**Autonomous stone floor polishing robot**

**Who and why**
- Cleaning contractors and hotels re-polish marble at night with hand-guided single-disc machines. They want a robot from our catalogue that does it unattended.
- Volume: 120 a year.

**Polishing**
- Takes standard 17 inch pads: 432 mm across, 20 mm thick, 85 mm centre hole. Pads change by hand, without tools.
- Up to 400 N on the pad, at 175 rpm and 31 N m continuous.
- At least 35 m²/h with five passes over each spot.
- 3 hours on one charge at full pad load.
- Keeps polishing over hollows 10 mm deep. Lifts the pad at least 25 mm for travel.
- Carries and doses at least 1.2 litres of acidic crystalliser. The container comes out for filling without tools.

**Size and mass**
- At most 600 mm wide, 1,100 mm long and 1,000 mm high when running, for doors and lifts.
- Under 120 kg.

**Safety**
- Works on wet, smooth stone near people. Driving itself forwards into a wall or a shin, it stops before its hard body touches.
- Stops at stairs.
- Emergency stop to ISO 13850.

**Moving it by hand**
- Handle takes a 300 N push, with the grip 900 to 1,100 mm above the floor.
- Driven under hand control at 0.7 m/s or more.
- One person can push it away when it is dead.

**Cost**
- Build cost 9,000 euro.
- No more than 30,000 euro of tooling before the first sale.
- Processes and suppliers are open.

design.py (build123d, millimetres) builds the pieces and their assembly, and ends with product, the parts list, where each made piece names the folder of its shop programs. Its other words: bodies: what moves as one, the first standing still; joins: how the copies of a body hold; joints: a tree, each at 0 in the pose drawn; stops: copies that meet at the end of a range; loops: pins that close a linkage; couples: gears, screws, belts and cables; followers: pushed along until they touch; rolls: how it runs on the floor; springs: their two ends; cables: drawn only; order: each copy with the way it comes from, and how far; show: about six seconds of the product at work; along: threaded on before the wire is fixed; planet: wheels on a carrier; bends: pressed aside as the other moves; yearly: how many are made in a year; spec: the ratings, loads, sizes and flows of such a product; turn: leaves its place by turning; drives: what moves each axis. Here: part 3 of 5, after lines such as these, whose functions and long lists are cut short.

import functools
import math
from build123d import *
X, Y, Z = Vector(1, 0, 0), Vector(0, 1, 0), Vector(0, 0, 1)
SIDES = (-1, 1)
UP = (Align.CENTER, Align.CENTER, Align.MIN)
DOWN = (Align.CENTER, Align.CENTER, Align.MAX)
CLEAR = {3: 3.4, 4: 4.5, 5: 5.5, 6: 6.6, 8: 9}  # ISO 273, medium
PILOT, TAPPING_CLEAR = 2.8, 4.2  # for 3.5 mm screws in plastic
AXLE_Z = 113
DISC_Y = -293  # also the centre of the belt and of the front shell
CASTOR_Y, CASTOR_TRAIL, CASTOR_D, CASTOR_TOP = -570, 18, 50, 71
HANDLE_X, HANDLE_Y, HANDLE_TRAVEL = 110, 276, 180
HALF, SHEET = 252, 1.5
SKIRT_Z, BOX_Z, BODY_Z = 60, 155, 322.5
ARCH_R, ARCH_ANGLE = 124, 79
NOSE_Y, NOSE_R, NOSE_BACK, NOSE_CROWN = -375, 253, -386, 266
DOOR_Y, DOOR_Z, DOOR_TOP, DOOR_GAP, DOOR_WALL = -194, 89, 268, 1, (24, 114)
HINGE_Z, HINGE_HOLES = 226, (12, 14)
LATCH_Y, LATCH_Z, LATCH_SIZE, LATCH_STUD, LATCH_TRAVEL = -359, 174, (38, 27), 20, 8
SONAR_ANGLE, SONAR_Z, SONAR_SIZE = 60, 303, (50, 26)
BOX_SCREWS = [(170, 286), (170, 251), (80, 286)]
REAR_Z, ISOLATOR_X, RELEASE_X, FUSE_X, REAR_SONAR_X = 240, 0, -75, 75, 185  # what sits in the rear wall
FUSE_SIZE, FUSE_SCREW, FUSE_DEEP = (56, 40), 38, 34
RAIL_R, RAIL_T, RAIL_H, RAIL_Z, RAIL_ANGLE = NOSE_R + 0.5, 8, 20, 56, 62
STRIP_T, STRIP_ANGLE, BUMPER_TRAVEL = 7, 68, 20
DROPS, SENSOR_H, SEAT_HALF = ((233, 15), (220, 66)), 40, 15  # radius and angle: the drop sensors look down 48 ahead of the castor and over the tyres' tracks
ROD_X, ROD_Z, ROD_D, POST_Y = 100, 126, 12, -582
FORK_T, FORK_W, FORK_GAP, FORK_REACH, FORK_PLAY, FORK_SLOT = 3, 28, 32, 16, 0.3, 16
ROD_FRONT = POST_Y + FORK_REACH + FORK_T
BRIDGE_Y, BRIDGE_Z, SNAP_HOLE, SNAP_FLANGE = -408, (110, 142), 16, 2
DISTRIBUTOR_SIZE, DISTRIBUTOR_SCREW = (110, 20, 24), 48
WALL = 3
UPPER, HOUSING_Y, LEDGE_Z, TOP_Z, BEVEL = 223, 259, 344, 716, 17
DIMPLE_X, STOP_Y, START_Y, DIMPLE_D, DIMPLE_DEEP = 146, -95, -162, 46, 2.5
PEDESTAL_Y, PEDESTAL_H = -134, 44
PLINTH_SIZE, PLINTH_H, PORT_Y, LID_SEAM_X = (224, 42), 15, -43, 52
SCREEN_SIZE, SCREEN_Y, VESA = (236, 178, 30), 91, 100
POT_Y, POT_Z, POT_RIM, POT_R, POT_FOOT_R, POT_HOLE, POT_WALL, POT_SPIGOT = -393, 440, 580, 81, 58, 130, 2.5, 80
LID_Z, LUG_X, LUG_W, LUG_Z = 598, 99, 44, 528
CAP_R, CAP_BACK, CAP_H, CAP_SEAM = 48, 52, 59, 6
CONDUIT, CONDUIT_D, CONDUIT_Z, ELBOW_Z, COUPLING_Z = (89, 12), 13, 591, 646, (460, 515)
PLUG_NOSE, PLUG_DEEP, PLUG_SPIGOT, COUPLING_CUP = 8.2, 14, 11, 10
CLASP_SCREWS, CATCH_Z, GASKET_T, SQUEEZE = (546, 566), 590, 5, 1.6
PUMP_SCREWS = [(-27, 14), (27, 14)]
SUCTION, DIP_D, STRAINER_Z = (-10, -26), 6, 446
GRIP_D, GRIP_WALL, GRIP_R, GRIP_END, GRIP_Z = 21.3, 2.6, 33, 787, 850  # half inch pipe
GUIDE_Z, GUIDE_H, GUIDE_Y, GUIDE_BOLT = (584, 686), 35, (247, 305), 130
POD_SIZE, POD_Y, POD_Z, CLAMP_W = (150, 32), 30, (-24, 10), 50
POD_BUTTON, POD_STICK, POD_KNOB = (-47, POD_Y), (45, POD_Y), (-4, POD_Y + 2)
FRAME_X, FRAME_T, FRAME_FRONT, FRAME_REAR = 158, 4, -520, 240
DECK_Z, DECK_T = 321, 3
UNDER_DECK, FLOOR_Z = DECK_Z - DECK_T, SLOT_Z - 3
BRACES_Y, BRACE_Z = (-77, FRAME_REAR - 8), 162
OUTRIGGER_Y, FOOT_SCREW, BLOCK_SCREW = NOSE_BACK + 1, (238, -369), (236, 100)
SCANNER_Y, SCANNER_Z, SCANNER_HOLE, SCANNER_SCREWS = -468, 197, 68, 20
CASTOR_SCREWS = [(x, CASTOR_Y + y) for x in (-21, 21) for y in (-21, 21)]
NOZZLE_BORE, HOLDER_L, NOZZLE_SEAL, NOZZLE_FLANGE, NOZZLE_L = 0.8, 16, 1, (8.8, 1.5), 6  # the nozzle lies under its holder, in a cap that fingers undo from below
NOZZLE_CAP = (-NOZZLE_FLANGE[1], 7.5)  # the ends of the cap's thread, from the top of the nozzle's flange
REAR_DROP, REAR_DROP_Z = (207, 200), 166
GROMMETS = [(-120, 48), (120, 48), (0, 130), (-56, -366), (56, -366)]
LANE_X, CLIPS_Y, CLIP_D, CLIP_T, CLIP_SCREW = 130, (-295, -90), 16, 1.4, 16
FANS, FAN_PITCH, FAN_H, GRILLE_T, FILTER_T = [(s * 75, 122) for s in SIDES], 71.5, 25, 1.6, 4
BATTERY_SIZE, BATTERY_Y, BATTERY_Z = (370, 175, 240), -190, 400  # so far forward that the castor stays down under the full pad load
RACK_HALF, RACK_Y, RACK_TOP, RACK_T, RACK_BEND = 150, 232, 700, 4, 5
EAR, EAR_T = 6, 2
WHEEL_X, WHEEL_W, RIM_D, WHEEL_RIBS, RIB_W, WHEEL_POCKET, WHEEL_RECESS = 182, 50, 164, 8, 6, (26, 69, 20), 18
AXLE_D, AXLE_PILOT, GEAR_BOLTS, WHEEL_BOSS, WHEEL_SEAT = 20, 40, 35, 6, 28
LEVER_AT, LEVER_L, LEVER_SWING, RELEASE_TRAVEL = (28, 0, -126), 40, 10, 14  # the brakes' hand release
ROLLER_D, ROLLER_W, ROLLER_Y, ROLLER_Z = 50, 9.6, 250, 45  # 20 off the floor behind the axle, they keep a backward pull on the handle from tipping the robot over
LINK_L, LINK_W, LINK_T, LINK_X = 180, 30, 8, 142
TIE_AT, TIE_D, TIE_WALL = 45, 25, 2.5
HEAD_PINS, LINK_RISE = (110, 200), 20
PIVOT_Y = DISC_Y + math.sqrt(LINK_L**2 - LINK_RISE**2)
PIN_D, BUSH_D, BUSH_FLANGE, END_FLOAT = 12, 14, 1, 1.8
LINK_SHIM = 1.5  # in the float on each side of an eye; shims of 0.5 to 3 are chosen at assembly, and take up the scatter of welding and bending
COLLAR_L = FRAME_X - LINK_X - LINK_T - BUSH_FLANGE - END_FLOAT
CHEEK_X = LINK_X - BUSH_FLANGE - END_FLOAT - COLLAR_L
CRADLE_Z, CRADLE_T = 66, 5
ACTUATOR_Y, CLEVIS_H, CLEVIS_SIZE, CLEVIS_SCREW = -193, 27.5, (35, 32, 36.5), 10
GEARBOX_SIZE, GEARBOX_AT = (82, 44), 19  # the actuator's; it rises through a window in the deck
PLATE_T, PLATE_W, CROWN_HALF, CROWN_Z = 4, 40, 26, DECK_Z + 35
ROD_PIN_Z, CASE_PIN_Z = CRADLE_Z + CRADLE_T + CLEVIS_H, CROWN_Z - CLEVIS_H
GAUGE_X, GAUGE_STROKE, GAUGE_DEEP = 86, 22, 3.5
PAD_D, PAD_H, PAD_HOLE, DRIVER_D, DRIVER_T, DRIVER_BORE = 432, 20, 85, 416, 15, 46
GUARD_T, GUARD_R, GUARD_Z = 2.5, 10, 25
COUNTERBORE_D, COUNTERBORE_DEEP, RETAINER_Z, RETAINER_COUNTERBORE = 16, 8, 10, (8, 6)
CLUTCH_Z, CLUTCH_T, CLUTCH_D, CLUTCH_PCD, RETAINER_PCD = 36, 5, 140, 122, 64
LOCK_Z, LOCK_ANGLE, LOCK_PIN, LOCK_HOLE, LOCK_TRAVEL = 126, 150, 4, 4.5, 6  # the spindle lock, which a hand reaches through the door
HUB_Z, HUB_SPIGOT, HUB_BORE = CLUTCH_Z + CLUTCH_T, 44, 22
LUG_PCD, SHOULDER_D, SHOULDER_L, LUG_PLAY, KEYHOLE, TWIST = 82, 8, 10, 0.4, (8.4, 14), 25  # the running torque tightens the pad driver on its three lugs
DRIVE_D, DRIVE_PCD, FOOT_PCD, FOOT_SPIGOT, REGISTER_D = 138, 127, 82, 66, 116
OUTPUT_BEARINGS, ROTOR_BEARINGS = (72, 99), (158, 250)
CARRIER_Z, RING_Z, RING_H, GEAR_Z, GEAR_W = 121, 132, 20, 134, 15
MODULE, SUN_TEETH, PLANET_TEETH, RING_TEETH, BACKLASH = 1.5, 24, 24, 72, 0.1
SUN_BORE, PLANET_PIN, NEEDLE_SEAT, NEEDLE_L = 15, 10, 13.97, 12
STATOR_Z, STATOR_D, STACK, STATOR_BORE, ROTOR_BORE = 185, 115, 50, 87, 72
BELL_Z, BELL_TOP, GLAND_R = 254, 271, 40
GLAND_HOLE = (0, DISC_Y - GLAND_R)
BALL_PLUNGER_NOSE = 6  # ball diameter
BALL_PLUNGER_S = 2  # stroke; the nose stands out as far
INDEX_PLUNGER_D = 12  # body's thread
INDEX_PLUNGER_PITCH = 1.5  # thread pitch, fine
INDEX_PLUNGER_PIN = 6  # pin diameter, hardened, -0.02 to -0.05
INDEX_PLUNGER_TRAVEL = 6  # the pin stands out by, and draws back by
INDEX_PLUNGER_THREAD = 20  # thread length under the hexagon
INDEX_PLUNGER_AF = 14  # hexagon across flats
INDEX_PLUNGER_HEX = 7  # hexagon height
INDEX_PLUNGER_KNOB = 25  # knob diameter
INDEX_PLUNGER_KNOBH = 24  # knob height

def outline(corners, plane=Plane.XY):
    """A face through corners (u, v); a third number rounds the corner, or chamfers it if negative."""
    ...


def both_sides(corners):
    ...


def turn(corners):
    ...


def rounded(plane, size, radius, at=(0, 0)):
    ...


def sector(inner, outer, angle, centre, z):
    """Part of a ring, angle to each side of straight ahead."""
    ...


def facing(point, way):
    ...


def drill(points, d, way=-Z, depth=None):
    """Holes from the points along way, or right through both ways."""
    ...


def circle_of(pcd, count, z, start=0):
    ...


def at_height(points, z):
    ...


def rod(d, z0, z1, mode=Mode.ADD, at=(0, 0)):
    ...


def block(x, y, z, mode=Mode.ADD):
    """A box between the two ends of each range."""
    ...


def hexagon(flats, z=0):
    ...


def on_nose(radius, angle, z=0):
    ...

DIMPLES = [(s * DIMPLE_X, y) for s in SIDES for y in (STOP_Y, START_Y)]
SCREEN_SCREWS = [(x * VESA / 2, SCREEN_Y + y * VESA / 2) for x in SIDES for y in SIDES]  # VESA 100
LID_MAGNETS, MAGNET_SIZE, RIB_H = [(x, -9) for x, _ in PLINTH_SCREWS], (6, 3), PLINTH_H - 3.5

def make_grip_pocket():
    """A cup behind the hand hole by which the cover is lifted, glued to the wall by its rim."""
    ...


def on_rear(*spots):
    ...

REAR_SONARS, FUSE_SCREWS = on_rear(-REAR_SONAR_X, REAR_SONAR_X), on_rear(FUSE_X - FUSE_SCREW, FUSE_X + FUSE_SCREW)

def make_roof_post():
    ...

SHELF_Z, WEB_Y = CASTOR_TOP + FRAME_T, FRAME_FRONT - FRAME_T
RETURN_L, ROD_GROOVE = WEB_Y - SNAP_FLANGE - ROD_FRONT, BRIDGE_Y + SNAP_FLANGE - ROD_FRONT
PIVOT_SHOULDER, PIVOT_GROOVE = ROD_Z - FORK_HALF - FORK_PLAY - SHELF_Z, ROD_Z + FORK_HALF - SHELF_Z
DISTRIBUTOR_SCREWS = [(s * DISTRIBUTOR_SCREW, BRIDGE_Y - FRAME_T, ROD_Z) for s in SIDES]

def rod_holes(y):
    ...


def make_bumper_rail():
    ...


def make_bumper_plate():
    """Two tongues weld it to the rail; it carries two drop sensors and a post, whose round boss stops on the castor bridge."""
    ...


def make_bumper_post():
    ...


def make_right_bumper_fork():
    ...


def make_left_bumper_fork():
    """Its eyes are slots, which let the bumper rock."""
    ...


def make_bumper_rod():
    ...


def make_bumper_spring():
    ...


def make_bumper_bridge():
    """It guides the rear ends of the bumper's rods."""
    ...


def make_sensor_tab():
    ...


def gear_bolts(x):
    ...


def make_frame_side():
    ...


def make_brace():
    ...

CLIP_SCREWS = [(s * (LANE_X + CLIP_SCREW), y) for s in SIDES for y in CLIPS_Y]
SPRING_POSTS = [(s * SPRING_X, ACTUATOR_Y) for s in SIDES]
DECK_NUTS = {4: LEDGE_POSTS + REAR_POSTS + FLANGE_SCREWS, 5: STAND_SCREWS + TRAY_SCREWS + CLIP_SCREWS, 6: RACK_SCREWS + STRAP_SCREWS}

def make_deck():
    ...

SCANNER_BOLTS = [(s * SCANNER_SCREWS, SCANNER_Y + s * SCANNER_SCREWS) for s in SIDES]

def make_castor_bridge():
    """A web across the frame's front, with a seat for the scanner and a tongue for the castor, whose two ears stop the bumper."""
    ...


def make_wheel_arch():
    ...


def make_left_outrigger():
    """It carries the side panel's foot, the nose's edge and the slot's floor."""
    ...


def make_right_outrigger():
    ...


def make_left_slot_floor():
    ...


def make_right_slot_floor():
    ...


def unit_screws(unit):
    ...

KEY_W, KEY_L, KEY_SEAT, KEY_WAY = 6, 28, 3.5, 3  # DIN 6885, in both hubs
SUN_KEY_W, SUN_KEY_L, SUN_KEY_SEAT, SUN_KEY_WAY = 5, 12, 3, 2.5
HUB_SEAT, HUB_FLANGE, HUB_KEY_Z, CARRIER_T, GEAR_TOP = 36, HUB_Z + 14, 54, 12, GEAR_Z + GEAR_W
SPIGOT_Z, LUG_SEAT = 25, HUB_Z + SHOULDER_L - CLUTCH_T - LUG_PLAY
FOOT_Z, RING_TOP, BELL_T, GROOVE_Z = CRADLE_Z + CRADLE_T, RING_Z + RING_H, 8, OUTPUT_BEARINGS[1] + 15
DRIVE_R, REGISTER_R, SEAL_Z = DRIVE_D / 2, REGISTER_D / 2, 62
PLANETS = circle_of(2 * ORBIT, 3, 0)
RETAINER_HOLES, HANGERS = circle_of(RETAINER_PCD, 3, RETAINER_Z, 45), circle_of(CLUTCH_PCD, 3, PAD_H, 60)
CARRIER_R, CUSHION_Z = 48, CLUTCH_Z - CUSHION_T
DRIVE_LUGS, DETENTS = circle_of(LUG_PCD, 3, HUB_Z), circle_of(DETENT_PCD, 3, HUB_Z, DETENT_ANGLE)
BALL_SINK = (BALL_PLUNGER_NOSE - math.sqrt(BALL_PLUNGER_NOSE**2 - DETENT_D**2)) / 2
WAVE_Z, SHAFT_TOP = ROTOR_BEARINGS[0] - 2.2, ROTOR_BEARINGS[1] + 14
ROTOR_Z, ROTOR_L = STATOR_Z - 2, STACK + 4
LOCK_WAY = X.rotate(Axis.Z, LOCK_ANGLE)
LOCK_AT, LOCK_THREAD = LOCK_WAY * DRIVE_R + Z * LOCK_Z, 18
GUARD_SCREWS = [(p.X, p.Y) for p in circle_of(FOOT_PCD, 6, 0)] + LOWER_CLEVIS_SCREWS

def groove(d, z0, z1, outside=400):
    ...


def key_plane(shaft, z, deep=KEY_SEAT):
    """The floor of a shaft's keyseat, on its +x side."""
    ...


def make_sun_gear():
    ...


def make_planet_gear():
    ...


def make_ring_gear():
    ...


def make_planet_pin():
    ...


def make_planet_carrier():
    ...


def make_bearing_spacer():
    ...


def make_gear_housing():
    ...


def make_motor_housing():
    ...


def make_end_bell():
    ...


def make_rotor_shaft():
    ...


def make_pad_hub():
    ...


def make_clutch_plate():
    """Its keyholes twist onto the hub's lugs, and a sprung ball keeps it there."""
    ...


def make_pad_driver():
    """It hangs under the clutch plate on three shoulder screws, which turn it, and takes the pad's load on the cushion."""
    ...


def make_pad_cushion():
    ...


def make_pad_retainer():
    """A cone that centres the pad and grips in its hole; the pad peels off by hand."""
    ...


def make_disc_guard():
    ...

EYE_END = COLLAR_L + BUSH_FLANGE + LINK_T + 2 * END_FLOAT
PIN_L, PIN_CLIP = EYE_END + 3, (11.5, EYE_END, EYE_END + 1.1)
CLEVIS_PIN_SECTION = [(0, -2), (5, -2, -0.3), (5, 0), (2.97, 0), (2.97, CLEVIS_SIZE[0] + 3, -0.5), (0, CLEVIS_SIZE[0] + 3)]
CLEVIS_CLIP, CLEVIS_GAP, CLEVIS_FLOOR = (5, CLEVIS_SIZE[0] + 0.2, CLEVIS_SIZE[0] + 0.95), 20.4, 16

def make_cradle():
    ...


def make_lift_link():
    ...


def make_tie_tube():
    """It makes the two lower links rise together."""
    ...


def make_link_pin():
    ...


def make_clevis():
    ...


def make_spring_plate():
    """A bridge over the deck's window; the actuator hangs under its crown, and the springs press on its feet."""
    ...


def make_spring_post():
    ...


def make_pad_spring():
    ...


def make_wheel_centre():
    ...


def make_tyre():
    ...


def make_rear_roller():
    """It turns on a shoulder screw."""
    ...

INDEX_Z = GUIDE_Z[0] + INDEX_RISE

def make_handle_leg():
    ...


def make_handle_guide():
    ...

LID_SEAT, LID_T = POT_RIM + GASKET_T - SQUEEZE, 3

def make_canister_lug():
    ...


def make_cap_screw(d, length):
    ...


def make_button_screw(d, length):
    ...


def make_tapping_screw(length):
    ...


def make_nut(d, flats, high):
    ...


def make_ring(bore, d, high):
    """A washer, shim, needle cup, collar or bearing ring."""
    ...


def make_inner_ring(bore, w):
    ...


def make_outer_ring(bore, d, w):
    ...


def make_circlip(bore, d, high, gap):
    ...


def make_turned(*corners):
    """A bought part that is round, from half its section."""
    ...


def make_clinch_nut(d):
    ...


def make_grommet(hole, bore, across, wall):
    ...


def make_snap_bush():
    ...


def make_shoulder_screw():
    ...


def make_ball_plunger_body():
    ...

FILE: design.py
def make_ball_plunger_ball():
    with BuildPart() as ball:
        with Locations((0, 0, BALL_PLUNGER_S - BALL_PLUNGER_NOSE / 2)):
            Sphere(BALL_PLUNGER_NOSE / 2)
    return ball.part


def make_index_plunger_body():
    with BuildPart() as body:
        Cylinder(INDEX_PLUNGER_D / 2, INDEX_PLUNGER_THREAD, align=(Align.CENTER, Align.CENTER, Align.MAX))
        chamfer(body.edges().group_by(Axis.Z)[0], 0.6 * INDEX_PLUNGER_PITCH)
        with BuildSketch():
            RegularPolygon(INDEX_PLUNGER_AF / 2, 6, major_radius=False)
        extrude(amount=INDEX_PLUNGER_HEX)
        Cylinder(INDEX_PLUNGER_PIN / 2 + 0.03, 4 * INDEX_PLUNGER_THREAD, mode=Mode.SUBTRACT)
    return body.part


def make_index_plunger_plunger():
    low, r = INDEX_PLUNGER_HEX + 0.3, INDEX_PLUNGER_KNOB / 2  # the knob's underside
    with BuildPart() as plunger:
        with Locations((0, 0, -INDEX_PLUNGER_THREAD - INDEX_PLUNGER_TRAVEL)):
            Cylinder(INDEX_PLUNGER_PIN / 2, INDEX_PLUNGER_THREAD + INDEX_PLUNGER_TRAVEL + low + 1, align=(Align.CENTER, Align.CENTER, Align.MIN))
        chamfer(plunger.edges().group_by(Axis.Z)[0], 0.08 * INDEX_PLUNGER_PIN)
        with BuildSketch(Plane.XZ):
            with BuildLine():
                neck = Spline((0.62 * r, low), (0.94 * r, low + 0.55 * INDEX_PLUNGER_KNOBH), tangents=((-0.1, 1), (1, 0.9)))
                rim = ThreePointArc(neck @ 1, (r, low + 0.65 * INDEX_PLUNGER_KNOBH), (0.93 * r, low + 0.76 * INDEX_PLUNGER_KNOBH))
                crown = Spline(rim @ 1, (0, low + INDEX_PLUNGER_KNOBH), tangents=((-0.6, 0.5), (-1, 0)))
                Polyline(crown @ 1, (0, low), neck @ 0)
            make_face()
        revolve(axis=Axis.Z)
    return plunger.part


def make_lock_body():
    with BuildPart() as body:
        rod(8, -LOCK_THREAD, 0)
        extrude(hexagon(10), amount=5)
        drill([(0, 0, 0)], LOCK_PIN + 0.06)
    return body.part


def make_lock_pin():
    tip, button = CARRIER_R + 1 - DRIVE_R, 5 + LOCK_TRAVEL
    return make_turned((0, tip), (LOCK_PIN / 2, tip, -0.5), (LOCK_PIN / 2, button), (8, button), (8, button + 5, 2), (0, button + 5))


def make_cable_clip():
    r = CLIP_D / 2 + CLIP_T
    with BuildPart() as clip:
        with BuildSketch(Plane.XZ):
            with Locations((0, r)):
                Circle(r)
            Rectangle(CLIP_SCREW + 6, 2 * CLIP_T, align=Align.MIN)
            with Locations((0, r)):
                Circle(CLIP_D / 2, mode=Mode.SUBTRACT)
        extrude(amount=6, both=True)
        drill([(CLIP_SCREW, 0, 0)], 5.3)
    return clip.part


def make_clevis_pin():
    with BuildPart() as pin:
        turn(CLEVIS_PIN_SECTION)
        groove(*CLEVIS_CLIP)
    return pin.part


def make_key(width, length):
    with BuildPart() as key:
        extrude(rounded(Plane.XY, (length, width), width), amount=width)
    return key.part


def make_wave_washer():
    def wave(radius):
        return Edge.make_spline([Vector(radius, 0, 0.8 + 0.8 * math.cos(math.radians(3 * a))).rotate(Axis.Z, a) for a in range(0, 360, 10)], periodic=True)

    with BuildPart() as washer:
        extrude(Face.make_surface_from_curves(wave(19.6), wave(23.3)), amount=0.6, dir=Z)
    return washer.part


def make_gland():
    with BuildPart() as gland:
        turn([(5, -8), (8, -8), (8, 0), (7.6, 0), (7.6, 5.5), (10.6, 5.5), (10.6, 25, 3), (5, 25)])
        add(make_nut(10, 19, 3.5))
    return gland.part


# Bought units

def make_stator():
    with BuildPart() as stack:
        add(make_ring(STATOR_BORE, STATOR_D, STACK))
        with PolarLocations(STATOR_BORE / 2, 24):
            Box(2.4, 1.2, STACK, align=UP, mode=Mode.SUBTRACT)
    return stack.part


def make_windings():
    with BuildPart() as windings:
        for z, way in ((0, -1), (STACK, 1)):
            turn([(44.8, z), (54.7, z), (54.7, z + 6.5 * way, -2), (44.8, z + 6.5 * way, -2)])
    return windings.part


def make_hall_board():
    with BuildPart() as board:
        extrude(sector(44, 52, 90, 0, STACK + 6.5), amount=1.2)
        with PolarLocations(44.3, 3, start_angle=-98.6, angular_range=25.7), Locations((0, 0, STACK + 0.2)):
            Box(0.8, 2.8, 7, align=UP)
    return board.part


def make_rotor():
    with BuildPart() as rotor:
        add(make_ring(ROTOR_BORE, STATOR_BORE - 1.2, ROTOR_L))
        with PolarLocations(STATOR_BORE / 2, 28):
            Box(8, 0.5, ROTOR_L, align=UP, mode=Mode.SUBTRACT)
    return rotor.part


def make_actuator_case():
    """It hangs from its pin, with the motor toward +y."""
    with BuildPart() as case:
        extrude(rounded(Plane((0, 0, -14), x_dir=Y), GEARBOX_SIZE, GEARBOX_SIZE[1], (GEARBOX_AT, 0)), amount=-30)
        extrude(outline(both_sides([(10, -14), (10, 10, 9.9)]), Plane.YZ), amount=10, both=True)
        rod(33, -173, -44)
        rod(36, -173, -159)
        rod(34, -102, -44, at=(0, 38))
        rod(10, -14, -3, at=(0, 44))
        drill([(0, 0, 0)], 6.4, X)
        drill([(0, 0, -42)], 20.3, -Z, 135)
    return case.part


def make_actuator_rod():
    with BuildPart() as ram:
        turn([(0, -10), (10, -10, -2), (10, 136), (0, 136)])
        drill([(0, 0, 0)], 6.4, X)
    return ram.part


AXLE_STEP = WHEEL_X - WHEEL_BOSS - FRAME_X
AXLE_END, AXLE_KEY = AXLE_STEP + WHEEL_BOSS + WHEEL_SEAT - 1, AXLE_STEP + 16.5


def make_gear_motor():
    """Gearbox, motor, brake and encoder, behind the mounting face."""
    x, _, z = LEVER_AT
    with BuildPart() as unit:
        extrude(rounded(Plane.XY, (86, 86), 6), amount=-55)
        turn([(0, -55), (40, -55), (40, -113, -2), (35, -113), (35, -138, -2), (25, -138), (25, -151, -2), (0, -151)])
        rod(AXLE_PILOT, 0, 3)
        block((38, 50), (-14, 14), (-100, -70))
        block((x, 36), (-4.1, 4.1), (z - 4, z + 2), Mode.SUBTRACT)
        drill([(x, -6.1, z)], 8.1, Y, 12.2)
        drill([(0, 0, 3)], 25.1, -Z, 20)
        drill([(x * GEAR_BOLTS, y * GEAR_BOLTS, 0) for x in SIDES for y in SIDES], 6, -Z, 15)
    return unit.part


def make_brake_lever():
    """The gear motor's hand release, about its pivot; it opens the brake when drawn away from the wheel."""
    with BuildPart() as lever:
        with Locations(facing((0, 0, 0), Y)):
            Cylinder(4, 12)
        block((0, LEVER_L + 4), (-4, 4), (-2, 2))
        drill([(LEVER_L, 0, 0)], 5.2)
    return lever.part


def make_gear_motor_shaft():
    with BuildPart() as shaft:
        turn([(0, -17), (12.5, -17), (12.5, AXLE_STEP), (AXLE_D / 2 - 0.01, AXLE_STEP), (AXLE_D / 2 - 0.01, AXLE_END, -0.5), (0, AXLE_END)])
        drill([(0, 0, AXLE_END)], 8, -Z, 19)
        extrude(rounded(key_plane(AXLE_D, AXLE_KEY), (KEY_L, KEY_W), KEY_W), amount=KEY_W, mode=Mode.SUBTRACT)
    return shaft.part


def make_castor_plate():
    with BuildPart() as plate:
        extrude(rounded(Plane.XY.offset(CASTOR_TOP), (54, 54), 5), amount=-5)
        rod(44, CASTOR_TOP - 9, CASTOR_TOP)
        drill([(x, y - CASTOR_Y, 0) for x, y in CASTOR_SCREWS], 5)
    return plate.part


def make_castor_fork():
    axle, race = CASTOR_D / 2, CASTOR_TOP - 14
    with BuildPart() as fork:
        rod(44, race, race + 5)
        extrude(outline([(-14, race), (20, race), (CASTOR_TRAIL + 12, axle - 12, 10), (CASTOR_TRAIL - 10, axle - 12, 10)], Plane.YZ), amount=2.5, both=True)
        with Locations(facing((0, CASTOR_TRAIL, axle), X)):
            Cylinder(4, 48)
    return fork.part


def hinge_leaf(leaf, knuckles):
    """Built about the pin, with the door's face at x = 4."""
    with BuildPart() as half:
        extrude(rounded(Plane.YZ.offset(2), (16, 43), 2, (leaf * 12, 0)), amount=2)
        for z0, z1 in knuckles:
            rod(7.6, z0, z1)
            block((2, 4), (0, leaf * 6), (z0, z1))
        rod(*((3, -21, 21) if leaf > 0 else (3.1, -21, 21, Mode.SUBTRACT)))
        drill([(0, leaf * HINGE_HOLES[0], s * HINGE_HOLES[1]) for s in SIDES], CLEAR[3], X)
    return half.part


def make_latch_body():
    w, h = LATCH_SIZE
    with BuildPart() as body:
        extrude(rounded(Plane.YZ, (w - 0.4, h - 0.4), 1.8), amount=16)
        extrude(rounded(Plane.YZ.offset(SHEET), (14, 2 * LATCH_STUD + 10), 3), amount=2)
        drill([(0, 0, s * LATCH_STUD) for s in SIDES], CLEAR[3], X)
        block((0, 14), (-13, 6 + LATCH_TRAVEL), (-9.1, 9.1), Mode.SUBTRACT)
        block((6.9, 12.1), (-w, 0), (-8.1, 8.1), Mode.SUBTRACT)
    return body.part


def make_latch_slide():
    with BuildPart() as slide:
        block((0, 13.9), (-13, 6), (-9, 9))
        block((0, 9), (-10, 3), (-7, 7), Mode.SUBTRACT)
        extrude(outline([(7, -13), (7, -25.5), (12, -25.5, -4), (12, -13)]), amount=8, both=True)
    return slide.part


def make_clasp():
    """A toggle latch, shut, with its back at x = 0."""
    with BuildPart() as clasp:
        block((0, 1.2), (-7, 7), (540, 572))
        extrude(outline([(0, 553), (0, 559), (5, 572), (13, 570, 4), (14, 556, 10), (9, 538), (7.5, 538)], Plane.XZ), amount=6.5, both=True)
        drill([(1.2, 0, z) for z in CLASP_SCREWS], 8, X, 20)
        drill([(0, 0, z) for z in CLASP_SCREWS], TAPPING_CLEAR, X)
        with BuildLine(Plane((3, 0, CATCH_Z + 1.1), x_dir=Y, z_dir=X.rotate(Axis.Y, -9))) as bail:
            FilletPolyline((-5, -34), (-9, -34), (-9, 0), (9, 0), (9, -34), (5, -34), radius=2)
        with BuildSketch(Plane(bail.line @ 0, z_dir=bail.line % 0)):
            Circle(1.1)
        sweep()
    return clasp.part


def make_barb():
    """For a hose of 4 mm bore."""
    return make_turned((1.2, 0), (2.1, 0), (2.1, 8), (2.4, 8), (1.8, 12), (1.2, 12))


def make_spout(bore, barb, step, length, edge):
    """A nozzle holder or outlet that screws into a plate, with a barb above."""
    r, crest = bore / 2, barb / 2
    return make_turned((r, -length), (5, -length, -edge), (5, 0), (7, 0), (7, 6), (crest - step, 6), (crest - step, 12), (crest, 12), (crest - 2 * step, 16), (r, 16))


def make_spray_nozzle():
    """It hangs by its flange, whose top is at z = 0."""
    (across, t), r = NOZZLE_FLANGE, NOZZLE_BORE / 2
    return make_turned((1, 0), (across / 2, 0), (across / 2, -t), (3, -t), (3, -NOZZLE_L, -1), (r, -NOZZLE_L), (r, 1.5 - NOZZLE_L), (1, 2.5 - NOZZLE_L))


def make_nozzle_cap():
    low, top = NOZZLE_CAP
    with BuildPart() as cap:
        turn([(3.1, low - 2), (8, low - 2, -1), (8, top, -0.5), (5, top), (5, low), (3.1, low)])
        with PolarLocations(8.6, 10):
            Cylinder(1.4, 4 * top, mode=Mode.SUBTRACT)
    return cap.part


def make_strainer():
    with BuildPart() as strainer:
        turn([(4.5, -10), (6, -10, 1), (6, 0, 1), (1.2, 0), (1.2, -2), (4.5, -2)])
        add(make_barb())
    return strainer.part


def make_pump():
    with BuildPart() as pump:
        extrude(rounded(Plane.XY, (40, 56), 12, (0, -2)), amount=20)
        extrude(rounded(Plane.XY, (64, 10), 10, (0, PUMP_SCREWS[0][1])), amount=2.5)
        rod(28, 20, 50)
        add(make_barb().moved(facing((*SUCTION, 0), -Z)))
        with Locations(facing((20, 2, 12), X)):
            Cylinder(1.6, 6, align=UP)
        drill(at_height(PUMP_SCREWS, 0), TAPPING_CLEAR)
    return pump.part


def make_conduit():
    """Corrugated tube with an elbow, about its upright run."""
    r, bend, end = CONDUIT_D / 2, 7, CAP_R - 6 - CONDUIT[0]
    ribs = [p for z in range(LID_Z + 2, ELBOW_Z - bend - 2, 4) for p in ((r - 1.2, z), (r, z + 1), (r, z + 2), (r - 1.2, z + 3))]
    with BuildPart() as conduit:
        turn([(4.2, CONDUIT_Z), (r - 0.5, CONDUIT_Z), (r - 0.5, LID_Z), *ribs, (r - 1.2, ELBOW_Z - bend), (4.2, ELBOW_Z - bend)])
        with BuildLine(Plane.XZ):
            Line(JernArc((0, ELBOW_Z - bend), (0, 1), bend, 90) @ 1, (end, ELBOW_Z))
        with BuildSketch(Plane.XY.offset(ELBOW_Z - bend)):
            Circle(4.6)
            Circle(4.2, mode=Mode.SUBTRACT)
        sweep()
        with Locations(facing((CAP_R - CONDUIT[0], 0, ELBOW_Z), X)):
            add(make_nut(9, 13, 10))
            Cylinder(5, 6, align=DOWN)
            Cylinder(4.2, 6, align=DOWN, mode=Mode.SUBTRACT)
    return conduit.part


def make_coupling():
    (low, top), r, bore = COUPLING_Z, CONDUIT_D / 2, PLUG_NOSE / 2 + 0.1
    tip, cup = top - PLUG_DEEP, low + COUPLING_CUP
    return make_turned((0, cup), (4.2, cup), (4.2, low), (r, low, -0.5), (r, top - 8), (r - 0.6, top - 8), (r - 0.6, top - 7), (r, top - 7), (r, top), (r - 0.7, top), (bore, top - 3),
                       (bore, tip - 2), (2.5, tip - 2), (2.5, tip), (0, tip))


def make_coupling_plug():
    """Glued in the lid, it hangs through the lug, and goes straight in and out of the socket with the canister."""
    r, nose, spigot = CONDUIT_D / 2, PLUG_NOSE / 2, PLUG_SPIGOT / 2
    tip, collar, cup = COUPLING_Z[1] - PLUG_DEEP, COUPLING_Z[1] + 1, CONDUIT_Z - COUPLING_CUP
    return make_turned((0, tip), (nose, tip, -1.2), (nose, tip + 6), (nose - 0.6, tip + 7), (nose, tip + 8), (nose, collar), (r, collar, -1), (r, LID_SEAT), (spigot, LID_SEAT), (spigot, CONDUIT_Z, -0.3),
                       (4.2, CONDUIT_Z), (4.2, cup), (0, cup))


def make_screen():
    w, d, h = SCREEN_SIZE
    with BuildPart() as screen:
        extrude(outline([(x * w / 2, y * d / 2, -8) for x, y in ((-1, -1), (1, -1), (1, 1), (-1, 1))]), amount=h)
        chamfer(screen.edges().group_by(Axis.Z)[-1], 5)
        extrude(rounded(Plane.XY.offset(h), (w - 30, d - 30), 3), amount=-1.5, mode=Mode.SUBTRACT)
        with Locations(*[(s * w / 2, 14 * k - 63, 11) for s in SIDES for k in range(10)]):
            Box(3, 4, 12, mode=Mode.SUBTRACT)
        rod(18, -10, 0)
        drill([(x, y - SCREEN_Y, 0) for x, y in SCREEN_SCREWS], 4, Z, 9)
    return screen.part


def make_screen_glass():
    with BuildPart() as glass:
        extrude(rounded(Plane.XY, (SCREEN_SIZE[0] - 33, SCREEN_SIZE[1] - 33), 3), amount=1.2)
    return glass.part

def make_scanner():
    with BuildPart() as scanner:
        extrude(rounded(Plane.XY, (56, 56), 6), amount=37)
        turn([(0, 37), (28, 37), (28, 50), (25, 52), (23, 73), (26, 74), (26, 81, 2), (0, 81)])
        drill([(x, y - SCANNER_Y, 0) for x, y in SCANNER_BOLTS], 4, Z, 8)
    return scanner.part


def make_sonar():
    w, h = SONAR_SIZE
    with BuildPart() as sonar:
        extrude(rounded(Plane.XY, (w + 12, h + 3), h), amount=-7)
        with Locations(facing((0, 0, -HALF), Y)):
            Cylinder(HALF - SHEET, 2 * h, mode=Mode.INTERSECT)
        extrude(rounded(Plane.XY, (w - 0.8, h - 0.8), h), amount=-22)
        with Locations(facing((0, 0, -HALF), Y)):
            Cylinder(HALF, 2 * h, mode=Mode.INTERSECT)
    return sonar.part


def make_bumper_strip():
    """Its soft tails taper on past the rail, and bend aside on the nose."""
    inner, outer = RAIL_R + RAIL_T, RAIL_R + RAIL_T + STRIP_T
    with BuildPart() as strip:
        extrude(sector(inner, outer, STRIP_ANGLE, NOSE_Y, RAIL_Z + 1), amount=RAIL_H - 2)
        fillet(strip.faces().filter_by(GeomType.CYLINDER).sort_by(SortBy.AREA)[-1].edges().filter_by(GeomType.CIRCLE), 3)
        for s in SIDES:
            taper = [on_nose(r, s * angle) for r, angle in ((outer + 1, RAIL_ANGLE), (inner + 1, STRIP_ANGLE + 1), (outer + 5, STRIP_ANGLE + 1))]
            extrude(outline(taper, Plane.XY.offset(RAIL_Z)), amount=RAIL_H, mode=Mode.SUBTRACT)
    return strip.part


PORTS = (-32, -16, 0, 16, 32)


def make_distributor():
    w, deep, h = DISTRIBUTOR_SIZE
    with BuildPart() as box:
        extrude(rounded(Plane.XY, (w, h), 4), amount=3)
        extrude(rounded(Plane.XY, (w - 28, h), 4), amount=deep - 6)
        for x in PORTS:
            rod(10, 0, deep, at=(x, 0))
        drill([(x, 0, 0) for x, _, _ in DISTRIBUTOR_SCREWS], CLEAR[4])
    return box.part


POLES, DATA_PORT = [(s * 100, 55) for s in SIDES], (-40, 55)


def make_battery():
    w, d, h = BATTERY_SIZE
    with BuildPart() as battery:
        extrude(rounded(Plane.XY, (w, d), 8), amount=h)
        chamfer(battery.edges(), 2)
        for at in POLES:
            rod(22, h, h + 10, at=at)
        rod(14, h, h + 10, at=DATA_PORT)
    return battery.part


def make_rack_unit(unit, fins=0):
    """A cased unit with two ears and a terminal strip on its face."""
    x, z, w, h, deep = unit
    with BuildPart() as case:
        extrude(rounded(Plane.XY, (w, h + 4 * EAR), 3), amount=EAR_T)
        extrude(rounded(Plane.XY, (w, h), 3), amount=deep - 8)
        block((4 - w / 2, w / 2 - 4), (-h / 2 + 4, -h / 2 + 20), (0, deep))
        if fins:
            with Locations((0, 10, 0)), GridLocations((w - 12) / (fins - 1), 0, fins, 1):
                Box(2, h - 28, deep, align=UP)
        drill([(u - x, v - z, 0) for u, v in unit_screws(unit)], CLEAR[4])
    return case.part


FAN_HOLES = [(x * FAN_PITCH / 2, y * FAN_PITCH / 2, 0) for x in SIDES for y in SIDES]


def make_fan_frame():
    with BuildPart() as frame:
        extrude(rounded(Plane.XY, (80, 80), 4), amount=FAN_H)
        drill([(0, 0, 0)], 76.4)
        rod(35, 0, 3)
        with PolarLocations(0, 2, angular_range=180):
            Box(78, 3, 3, align=UP)
        drill(FAN_HOLES, 4.3)
    return frame.part


def make_fan_rotor():
    with BuildPart() as rotor:
        rod(35, 3, 24)
        with PolarLocations(26, 7), Locations(Pos(0, 0, 14) * Rot(X=40)):
            Box(20, 22, 1.2)
    return rotor.part


def make_fan_grille():
    with BuildPart() as grille:
        with BuildSketch():
            for r in range(38, 8, -7):
                Circle(r + GRILLE_T / 2)
                Circle(r - GRILLE_T / 2, mode=Mode.SUBTRACT)
            with PolarLocations(0, 2, 45, 180):
                Rectangle(FAN_PITCH * math.sqrt(2), GRILLE_T)
            with Locations(*FAN_HOLES):
                Circle(4)
                Circle(2.3, mode=Mode.SUBTRACT)
        extrude(amount=GRILLE_T)
    return grille.part


def make_fan_filter():
    with BuildPart() as frame:
        extrude(rounded(Plane.XY, (82, 82), 4), amount=FILTER_T)
        rod(80, 0, 10)
        rod(76, 0, 8, Mode.SUBTRACT)
        with BuildSketch(Plane.XY.offset(8)):
            with GridLocations(10, 0, 7, 1):
                Rectangle(8, 80)
            Circle(38, mode=Mode.INTERSECT)
        extrude(amount=2, mode=Mode.SUBTRACT)
        drill(FAN_HOLES, CLEAR[4])
    return frame.part


def make_fuse_box():
    """Its lid opens outside the robot."""
    w, h = FUSE_SIZE
    with BuildPart() as box:
        extrude(rounded(Plane.XY, FUSE_SIZE, 3), amount=-FUSE_DEEP)
        extrude(rounded(Plane.XY, (2 * FUSE_SCREW + 14, h + 10), 5), amount=3)
        extrude(rounded(Plane.XY, (w + 4, h + 4), 4), amount=12)
        fillet(box.edges().group_by(Axis.Z)[-1], 2)
        drill([(s * FUSE_SCREW, 0, 0) for s in SIDES], CLEAR[4])
    return box.part


def make_panel_part(thread, deep, *face):
    """A switch, socket or sensor with a threaded barrel; face is half its section in front of the panel."""
    return make_turned((0, -deep), (thread / 2, -deep, -0.5), (thread / 2, 0), *face)


def make_sensor(deep=7):
    with BuildPart() as sensor:
        add(make_panel_part(18, deep, (9, 34), (5, 34), (5, SENSOR_H), (0, SENSOR_H)))
        extrude(hexagon(22), amount=6)
    return sensor.part


def make_gauge_body():
    sensor = make_sensor(GAUGE_DEEP)
    with BuildPart() as body:
        add(sensor)
        rod(5.1, -PLATE_T, 30, Mode.SUBTRACT)
    return body.part


RELEASE_DEEP = 40


def make_release_body():
    barrel = make_panel_part(22, RELEASE_DEEP, (14, 0), (14, 5, 1), (0, 5))
    with BuildPart() as body:
        add(barrel)
        rod(8.1, 4 - RELEASE_DEEP, 5, Mode.SUBTRACT)
    return body.part


def make_release_handle():
    with BuildPart() as handle:
        rod(8, 6 - RELEASE_DEEP, 5)
        rod(14, 5, 22)
        extrude(rounded(Plane.XY.offset(20), (56, 14), 14), amount=10)
        fillet(handle.edges().group_by(Axis.Z)[-1], 3)
    return handle.part


def make_isolator():
    with BuildPart() as isolator:
        add(make_panel_part(22, 45, (17, 0), (17, 8, 2), (0, 8)))
        extrude(rounded(Plane.XY.offset(8), (9, 32), 4), amount=14)
    return isolator.part


# Where the copies go

def places(points, way):
    return [facing(p, way) for p in points]


def axle(side, x=WHEEL_X):
    return Location(Plane((side * x, 0, AXLE_Z), x_dir=Z, z_dir=side * X))


def arch_place(side):
    return Location(Plane((side * (FRAME_X + FRAME_T), 0, AXLE_Z), x_dir=(side * Y).rotate(Axis.X, 270 - ARCH_ANGLE), z_dir=side * X))


def on_rack(x, z, ahead=0):
    return Location(Plane((x, RACK_Y - RACK_T - ahead, z), x_dir=X, z_dir=-Y))


def on_wall(x):
    return Location(Plane(on_rear(x)[0], x_dir=-X, z_dir=Y))


def on_head(points, way):
    return [HEAD * place for place in places(points, way)]


def on_pot(points, way):
    return [POT * place for place in places(points, way)]


HOME, HEAD, POT, GRIP = Pos(), Pos(0, DISC_Y), Pos(0, POT_Y), Pos(0, HANDLE_Y, GRIP_Z)
CASTOR, STATOR = Pos(0, CASTOR_Y), HEAD * Pos(0, 0, STATOR_Z)
HINGE, LATCH = Pos(-HALF - 4, DOOR_Y - DOOR_GAP / 2, HINGE_Z), Pos(-HALF, LATCH_Y, LATCH_Z)
LINK_WAY = Vector(0, DISC_Y - PIVOT_Y, -LINK_RISE) / LINK_L
CORNERS = [(s, z) for z in HEAD_PINS for s in SIDES]
FRAME_PINS = [facing((s * FRAME_X, PIVOT_Y, z + LINK_RISE), -s * X) for s, z in CORNERS]
CRADLE_PINS = [facing((s * CHEEK_X, DISC_Y, z), s * X) for s, z in CORNERS]
CLEVISES = [Pos(0, ACTUATOR_Y, FOOT_Z), Pos(0, ACTUATOR_Y, CROWN_Z) * Rot(X=180)]
CLEVIS_PINS = places([(-CLEVIS_SIZE[0] / 2, ACTUATOR_Y, z) for z in (ROD_PIN_Z, CASE_PIN_Z)], X)
DETENT, LOCK = HEAD * facing(DETENTS[0], -Z), HEAD * facing(LOCK_AT, LOCK_WAY)
RETAINER_SCREWS = on_head([p + Z * RETAINER_COUNTERBORE[1] for p in RETAINER_HOLES], -Z)
PLANET_PLACES = [HEAD * Pos(p) for p in PLANETS]
OUTPUT_PLACES, ROTOR_PLACES = ([HEAD * Pos(0, 0, z) for z in seats] for seats in (OUTPUT_BEARINGS, ROTOR_BEARINGS))
LUGS = [POT, POT * Rot(Z=180)]
BUTTONS = [Pos(x, y, TOP_Z - DIMPLE_DEEP) for x, y in DIMPLES]
POD_PLACES = [GRIP * Pos(*POD_BUTTON, POD_Z[1]), GRIP * Pos(*POD_STICK, POD_Z[1]), GRIP * facing((*POD_KNOB, POD_Z[0]), -Z)]
TOP_SCANNER, PORT = Pos(0, PEDESTAL_Y, TOP_Z + PEDESTAL_H), Pos(0, PORT_Y, TOP_Z)
MAIN_SWITCH, RELEASE, FUSE_BOX = on_wall(ISOLATOR_X), on_wall(RELEASE_X), on_wall(FUSE_X)
WALL_PARTS = [MAIN_SWITCH, RELEASE, *places(REAR_SONARS, Y)]
LEVERS = [axle(s, FRAME_X) * Pos(LEVER_AT) for s in SIDES]
ROLLERS = [facing((s * (FRAME_X + FRAME_T), ROLLER_Y, ROLLER_Z), s * X) for s in SIDES]
PLUNGER = facing((HANDLE_X, GUIDE_Y[1] + SHEET, INDEX_Z), Y)
PLATE_Z, GRILLE_Z = DECK_Z + PLATE_T, DECK_Z + FAN_H
GAUGE, NOZZLE_Z = Pos(GAUGE_X, ACTUATOR_Y, PLATE_Z), SHELF_Z - HOLDER_L - NOZZLE_SEAL
RODS = places(rod_holes(ROD_FRONT), Y)
DISTRIBUTOR = Location(Plane((0, BRIDGE_Y - FRAME_T, ROD_Z), x_dir=X, z_dir=-Y))
PIVOTS = [Pos(s * ROD_X, POST_Y, SHELF_Z) for s in SIDES]
FRONT_DROPS = [on_nose(r, s * angle, SHELF_Z) for r, angle in DROPS for s in SIDES]
REAR_DROPS = [Vector(s * REAR_DROP[0], REAR_DROP[1], REAR_DROP_Z) for s in SIDES]


def behind(place, wall):
    """Where the nut of a panel part sits."""
    return place * Pos(0, 0, -wall) * Rot(X=180)


if __name__ == "__main__":
    frame_side, brace, arch, roof_post, pocket = make_frame_side(), make_brace(), make_wheel_arch(), make_roof_post(), make_grip_pocket()
    link, link_pin, clevis, clevis_pin, post, spring = make_lift_link(), make_link_pin(), make_clevis(), make_clevis_pin(), make_spring_post(), make_pad_spring()
    planet, planet_pin, wheel, tyre, key = make_planet_gear(), make_planet_pin(), make_wheel_centre(), make_tyre(), make_key(KEY_W, KEY_L)
    leg, guide, lug, clasp, sonar = make_handle_leg(), make_handle_guide(), make_canister_lug(), make_clasp(), make_sonar()
    gear_motor, motor_shaft, fan_frame, fan_rotor = make_gear_motor(), make_gear_motor_shaft(), make_fan_frame(), make_fan_rotor()
    lug_screw, cable_clip, brake_lever, fan_grille, fan_filter = make_shoulder_screw(), make_cable_clip(), make_brake_lever(), make_fan_grille(), make_fan_filter()
    bumper_plate, bumper_post, bumper_rod, bumper_spring, sensor_tab = make_bumper_plate(), make_bumper_post(), make_bumper_rod(), make_bumper_spring(), make_sensor_tab()
    magnet = make_turned((0, 0), (MAGNET_SIZE[0] / 2, 0, -0.2), (MAGNET_SIZE[0] / 2, MAGNET_SIZE[1], -0.2), (0, MAGNET_SIZE[1]))
    bush = make_turned((6, 0), (10, 0), (10, BUSH_FLANGE), (7, BUSH_FLANGE), (7, 9), (6, 9))
    castor_wheel = make_turned((4.05, 0), (CASTOR_D / 2, 0, 2), (CASTOR_D / 2, 21, 5), (12, 21), (10, 19.5), (4.05, 19.5))
    blank_cap = make_turned((0, 1.5), (17, 1.5, 1), (17, 0), (11.2, 0), (11.2, -WALL), (11.6, -WALL), (10.5, -9), (9.7, -9), (9.7, 0), (0, 0))
    needle_cup = make_turned((5.3, 0), (7, 0, 0.4), (7, NEEDLE_L, 0.4), (5.3, NEEDLE_L), (5.3, NEEDLE_L - 0.5), (6.5, NEEDLE_L - 0.5), (6.5, 0.5), (5.3, 0.5))
    sensor = make_sensor()
    panel_nut, small_nut, end_washer = make_nut(22, 25, 3), make_nut(8, 10, 2), make_ring(9, 28, 3)
    assembly = Compound(children=[
        HOME * make_deck(),  # Deck-1
        *[Pos(x, 0, 0) * frame_side for x in (-FRAME_X - FRAME_T, FRAME_X)],  # Frame side
        *[Pos(0, y, 0) * brace for y in BRACES_Y],  # Brace
        HOME * make_castor_bridge(),  # Castor bridge-1
        HOME * make_bumper_bridge(),  # Bumper bridge-1
        *[Pos(p) * Rot(Z=90 - s * 90) * sensor_tab for s, p in zip(SIDES, REAR_DROPS)],  # Sensor tab
        *[arch_place(s) * arch for s in SIDES],  # Wheel arch
        HOME * make_left_outrigger(),  # Left outrigger-1
        HOME * make_right_outrigger(),  # Right outrigger-1
        HOME * make_left_slot_floor(),  # Left slot floor-1
        HOME * make_right_slot_floor(),  # Right slot floor-1
        *[place * make_clinch_nut(4) for place in places(at_height(DECK_NUTS[4], UNDER_DECK), -Z)],  # Deck nut M4
        *[place * make_clinch_nut(5) for place in places(at_height(DECK_NUTS[5], UNDER_DECK), -Z)],  # Deck nut M5
        *[place * make_clinch_nut(6) for place in places(at_height(DECK_NUTS[6], UNDER_DECK), -Z)],  # Deck nut M6
        *[facing((s * (HALF - SHEET - DECK_T), y, z), -s * X) * make_clinch_nut(5) for s in SIDES for y, z in BOX_SCREWS],  # Rear box nut
        *[Pos(s * FOOT_SCREW[0], FOOT_SCREW[1], SKIRT_Z + SHEET + 3) * make_clinch_nut(4) for s in SIDES],  # Panel foot nut
        *[Pos(x, y, DECK_Z) * make_grommet(30, 24, 37, DECK_T) for x, y in GROMMETS],  # Grommet
        Pos(*GLAND_HOLE, DECK_Z) * make_grommet(40, 32, 48, DECK_T),  # Motor grommet-1
        *[Pos(s * LANE_X, y, DECK_Z) * Rot(Z=90 - s * 90) * cable_clip for s in SIDES for y in CLIPS_Y],  # Cable clip
        *[Pos(x, y, DECK_Z + 2 * CLIP_T) * make_button_screw(5, 8) for x, y in CLIP_SCREWS],  # Clip screw

        HOME * make_bumper_rail(),  # Bumper rail-1
        HOME * make_bumper_strip(),  # Bumper strip-1
        *[place * bumper_plate for place in (Pos(0, 0, CASTOR_TOP + SHELF_Z) * Rot(Y=180), HOME)],  # Bumper plate
        *[place * bumper_post for place in PIVOTS],  # Bumper post
        Pos(-ROD_X, POST_Y, ROD_Z) * make_right_bumper_fork(),  # Right bumper fork-1
        Pos(ROD_X, POST_Y, ROD_Z) * make_left_bumper_fork(),  # Left bumper fork-1
        *[place * bumper_rod for place in RODS],  # Bumper rod
        *[behind(place, wall) * make_button_screw(6, 16) for ends, wall in ((RODS, FORK_T), (PIVOTS, FRAME_T)) for place in ends],  # Bumper screw, thread lock
        *[place * bumper_spring for place in RODS],  # Bumper spring
        *[place * make_snap_bush() for place in places(rod_holes(WEB_Y), -Y) + places(rod_holes(BRIDGE_Y), Y)],  # Bumper bush
        *[place * Pos(0, 0, z) * make_circlip(11.5, 16, 1, 3.3) for ends, z in ((RODS, ROD_GROOVE), (PIVOTS, PIVOT_GROOVE)) for place in ends],  # Bumper circlip
        *[Pos(p) * sensor for p in FRONT_DROPS + REAR_DROPS],  # Drop sensor
        DISTRIBUTOR * make_distributor(),  # Sensor distributor-1
        *[place * Pos(0, 0, 3) * make_button_screw(4, 8) for place in places(DISTRIBUTOR_SCREWS, -Y)],  # Distributor screw, thread lock

        *[axle(s, FRAME_X) * gear_motor for s in SIDES],  # Wheel gear motor
        *[axle(s, FRAME_X) * motor_shaft for s in SIDES],  # Wheel motor shaft
        *[place * brake_lever for place in LEVERS],  # Brake lever
        *[facing(p, s * X) * make_cap_screw(6, 16) for s in SIDES for p in gear_bolts(s * (FRAME_X + FRAME_T))],  # Gear motor screw, thread lock
        *[axle(s, FRAME_X) * Location(key_plane(AXLE_D, AXLE_KEY)) * key for s in SIDES],  # Wheel key
        *[axle(s) * wheel for s in SIDES],  # Wheel centre
        *[axle(s) * tyre for s in SIDES],  # Tyre
        *[axle(s, WHEEL_X + WHEEL_SEAT) * end_washer for s in SIDES],  # Wheel washer
        *[axle(s, WHEEL_X + WHEEL_SEAT + 3) * make_cap_screw(8, 20) for s in SIDES],  # Wheel screw, thread lock
        *[place * Pos(0, 0, (SHOULDER_L - ROLLER_W) / 2) * make_rear_roller() for place in ROLLERS],  # Rear roller
        *[place * lug_screw for place in ROLLERS],  # Roller screw
        *[behind(place, FRAME_T) * make_nut(6, 10, 5.2) for place in ROLLERS],  # Roller nut, thread lock
        CASTOR * make_castor_plate(),  # Castor plate-1
        CASTOR * make_castor_fork(),  # Castor fork-1
        *[CASTOR * facing((s * 2.8, CASTOR_TRAIL, CASTOR_D / 2), s * X) * castor_wheel for s in SIDES],  # Castor wheel
        *[Pos(x, y, SHELF_Z) * make_cap_screw(5, 10) for x, y in CASTOR_SCREWS],  # Castor screw, thread lock

        HEAD * make_cradle(),  # Cradle-1
        HEAD * make_disc_guard(),  # Disc guard-1
        HEAD * make_gear_housing(),  # Gear housing-1
        *[place * make_button_screw(6, 20) for place in on_head(at_height(GUARD_SCREWS, CRADLE_Z - GUARD_T), -Z)],  # Guard screw, thread lock
        HEAD * Pos(0, 0, SEAL_Z) * make_turned((17.5, 1), (17.5, 6), (20, 6), (20, 1.5), (24, 1.5), (24, 7), (26, 7), (26, 0), (19, 0)),  # Shaft seal-1
        *[place * make_outer_ring(25, 52, 15) for place in OUTPUT_PLACES],  # Output bearing outer ring
        *[place * make_inner_ring(25, 15) for place in OUTPUT_PLACES],  # Output bearing inner ring
        OUTPUT_PLACES[0] * Pos(0, 0, 15) * make_bearing_spacer(),  # Bearing spacer-1
        HEAD * Pos(0, 0, GROOVE_Z) * make_circlip(45.6, 55, 2, 7.6),  # Bore circlip-1
        HEAD * make_planet_carrier(),  # Planet carrier-1
        *[place * planet_pin for place in PLANET_PLACES],  # Planet pin
        *[place * Pos(0, 0, GEAR_Z - 1) * make_ring(10.05, 16, 1) for place in PLANET_PLACES],  # Planet shim
        *[place * Pos(0, 0, GEAR_Z) * Rot(Z=180 / PLANET_TEETH) * planet for place in PLANET_PLACES],  # Planet gear
        *[place * Pos(0, 0, GEAR_Z + (GEAR_W - NEEDLE_L) / 2) * needle_cup for place in PLANET_PLACES],  # Needle bearing cup
        *[place * Pos(0, 0, GEAR_Z + (GEAR_W - NEEDLE_L) / 2 + 0.5) * make_ring(PLANET_PIN + 0.02, 12.98, NEEDLE_L - 1) for place in PLANET_PLACES],  # Needle bearing cage
        HEAD * make_ring_gear(),  # Ring gear-1
        HEAD * Pos(0, 0, GEAR_Z) * make_sun_gear(),  # Sun gear-1
        HEAD * Location(key_plane(SUN_BORE, GEAR_Z + GEAR_W / 2, SUN_KEY_SEAT)) * make_key(SUN_KEY_W, SUN_KEY_L),  # Sun key-1
        HEAD * Pos(0, 0, GEAR_Z - 1.05) * make_circlip(14.3, 18.7, 1, 3.6),  # Sun circlip-1
        HEAD * make_motor_housing(),  # Motor housing-1
        *[place * make_cap_screw(5, 45) for place in on_head(circle_of(DRIVE_PCD, 6, RING_Z - 12), -Z)],  # Ring gear screw, thread lock
        STATOR * make_stator(),  # Disc motor stator-1
        STATOR * make_windings(),  # Disc motor windings-1
        STATOR * make_hall_board(),  # Disc motor Hall board-1
        HEAD * Pos(0, 0, ROTOR_Z) * make_rotor(),  # Disc motor rotor-1
        HEAD * make_rotor_shaft(),  # Rotor shaft-1
        *[place * make_outer_ring(20, 47, 14) for place in ROTOR_PLACES],  # Rotor bearing outer ring
        *[place * make_inner_ring(20, 14) for place in ROTOR_PLACES],  # Rotor bearing inner ring
        HEAD * Pos(0, 0, WAVE_Z) * make_wave_washer(),  # Wave washer-1
        HEAD * make_end_bell(),  # End bell-1
        *[place * make_cap_screw(5, 16) for place in on_head(circle_of(DRIVE_PCD, 6, BELL_Z + BELL_T), Z)],  # End bell screw, thread lock
        HEAD * Pos(0, -GLAND_R, BELL_Z + BELL_T) * make_gland(),  # Motor gland-1
        LOCK * make_lock_body(),  # Spindle lock, thread lock-1
        LOCK * make_lock_pin(),  # Spindle lock pin-1
        HEAD * Location(key_plane(HUB_BORE, HUB_KEY_Z)) * key,  # Hub key-1
        HEAD * make_pad_hub(),  # Pad hub-1
        *[place * lug_screw for place in on_head(circle_of(LUG_PCD, 3, LUG_SEAT), -Z)],  # Drive lug, thread lock
        DETENT * make_ball_plunger_body(),  # Ball plunger, thread lock-1
        DETENT * Pos(0, 0, BALL_SINK - BALL_PLUNGER_S) * make_ball_plunger_ball(),  # Detent ball-1
        HEAD * facing((0, 0, HUB_SEAT), -Z) * end_washer,  # Hub washer-1
        HEAD * facing((0, 0, HUB_SEAT - 3), -Z) * make_cap_screw(8, 20),  # Hub screw, thread lock-1
        HEAD * make_clutch_plate(),  # Clutch plate-1
        HEAD * make_pad_driver(),  # Pad driver-1
        HEAD * Pos(0, 0, CUSHION_Z) * make_pad_cushion(),  # Pad cushion-1
        *[place * lug_screw for place in on_head([(p.X, p.Y, CLUTCH_Z) for p in HANGERS], -Z)],  # Pad driver screw
        *[HEAD * Pos(p.X, p.Y, HUB_Z) * make_nut(6, 10, 5.2) for p in HANGERS],  # Pad driver nut, thread lock
        HEAD * Pos(0, 0, PAD_H - 1) * make_ring(150, DRIVER_D - 4, 1),  # Hook face-1
        HEAD * make_ring(PAD_HOLE, PAD_D, PAD_H - 1),  # Polishing pad-1
        HEAD * make_pad_retainer(),  # Pad retainer-1
        *[place * make_tapping_screw(13) for place in RETAINER_SCREWS],  # Retainer screw

        *[Location(Plane((s * LINK_X, PIVOT_Y, z + LINK_RISE), x_dir=LINK_WAY, z_dir=s * X)) * link for s, z in CORNERS],  # Lift link
        facing(Vector(0, PIVOT_Y, HEAD_PINS[0] + LINK_RISE) + LINK_WAY * TIE_AT, X) * make_tie_tube(),  # Tie tube-1
        *[place * link_pin for place in FRAME_PINS + CRADLE_PINS],  # Link pin
        *[place * Pos(0, 0, COLLAR_L + END_FLOAT) * bush for place in FRAME_PINS + CRADLE_PINS],  # Link bush
        *[place * Pos(0, 0, z) * make_ring(PIN_D + 0.05, 18, LINK_SHIM) for z in (COLLAR_L, EYE_END - LINK_SHIM) for place in FRAME_PINS + CRADLE_PINS],  # Link shim
        *[place * Pos(0, 0, PIN_CLIP[1] + 0.05) * make_circlip(11.5, 16, 1, 3.3) for place in FRAME_PINS + CRADLE_PINS],  # Link circlip
        *[behind(place, wall) * make_cap_screw(6, 12) for pins, wall in ((FRAME_PINS, FRAME_T), (CRADLE_PINS, CRADLE_T)) for place in pins],  # Link screw, thread lock
        *[place * clevis for place in CLEVISES],  # Clevis
        *[place * clevis_pin for place in CLEVIS_PINS],  # Clevis pin
        *[place * Pos(0, 0, CLEVIS_CLIP[1]) * make_circlip(5, 11, 0.7, 4.1) for place in CLEVIS_PINS],  # Clevis clip
        Pos(0, ACTUATOR_Y, CASE_PIN_Z) * make_actuator_case(),  # Lift actuator-1
        Pos(0, ACTUATOR_Y, ROD_PIN_Z) * make_actuator_rod(),  # Lift actuator rod-1
        Pos(0, ACTUATOR_Y, DECK_Z) * make_spring_plate(),  # Spring plate-1
        *[Pos(0, ACTUATOR_Y + s * CLEVIS_SCREW, CROWN_Z + PLATE_T) * make_cap_screw(6, 16) for s in SIDES],  # Clevis screw, thread lock
        *[Pos(x, y, PLATE_Z) * spring for x, y in SPRING_POSTS],  # Pad spring
        *[Pos(x, y, DECK_Z) * post for x, y in SPRING_POSTS],  # Spring post
        *[place * make_cap_screw(6, 16) for place in places(at_height(SPRING_POSTS, UNDER_DECK), -Z)],  # Post screw, thread lock
        GAUGE * make_gauge_body(),  # Pad load sensor-1
        GAUGE * make_turned((0, -PLATE_T), (2.5, -PLATE_T, 1), (2.5, 28), (0, 28)),  # Pad load sensor plunger-1
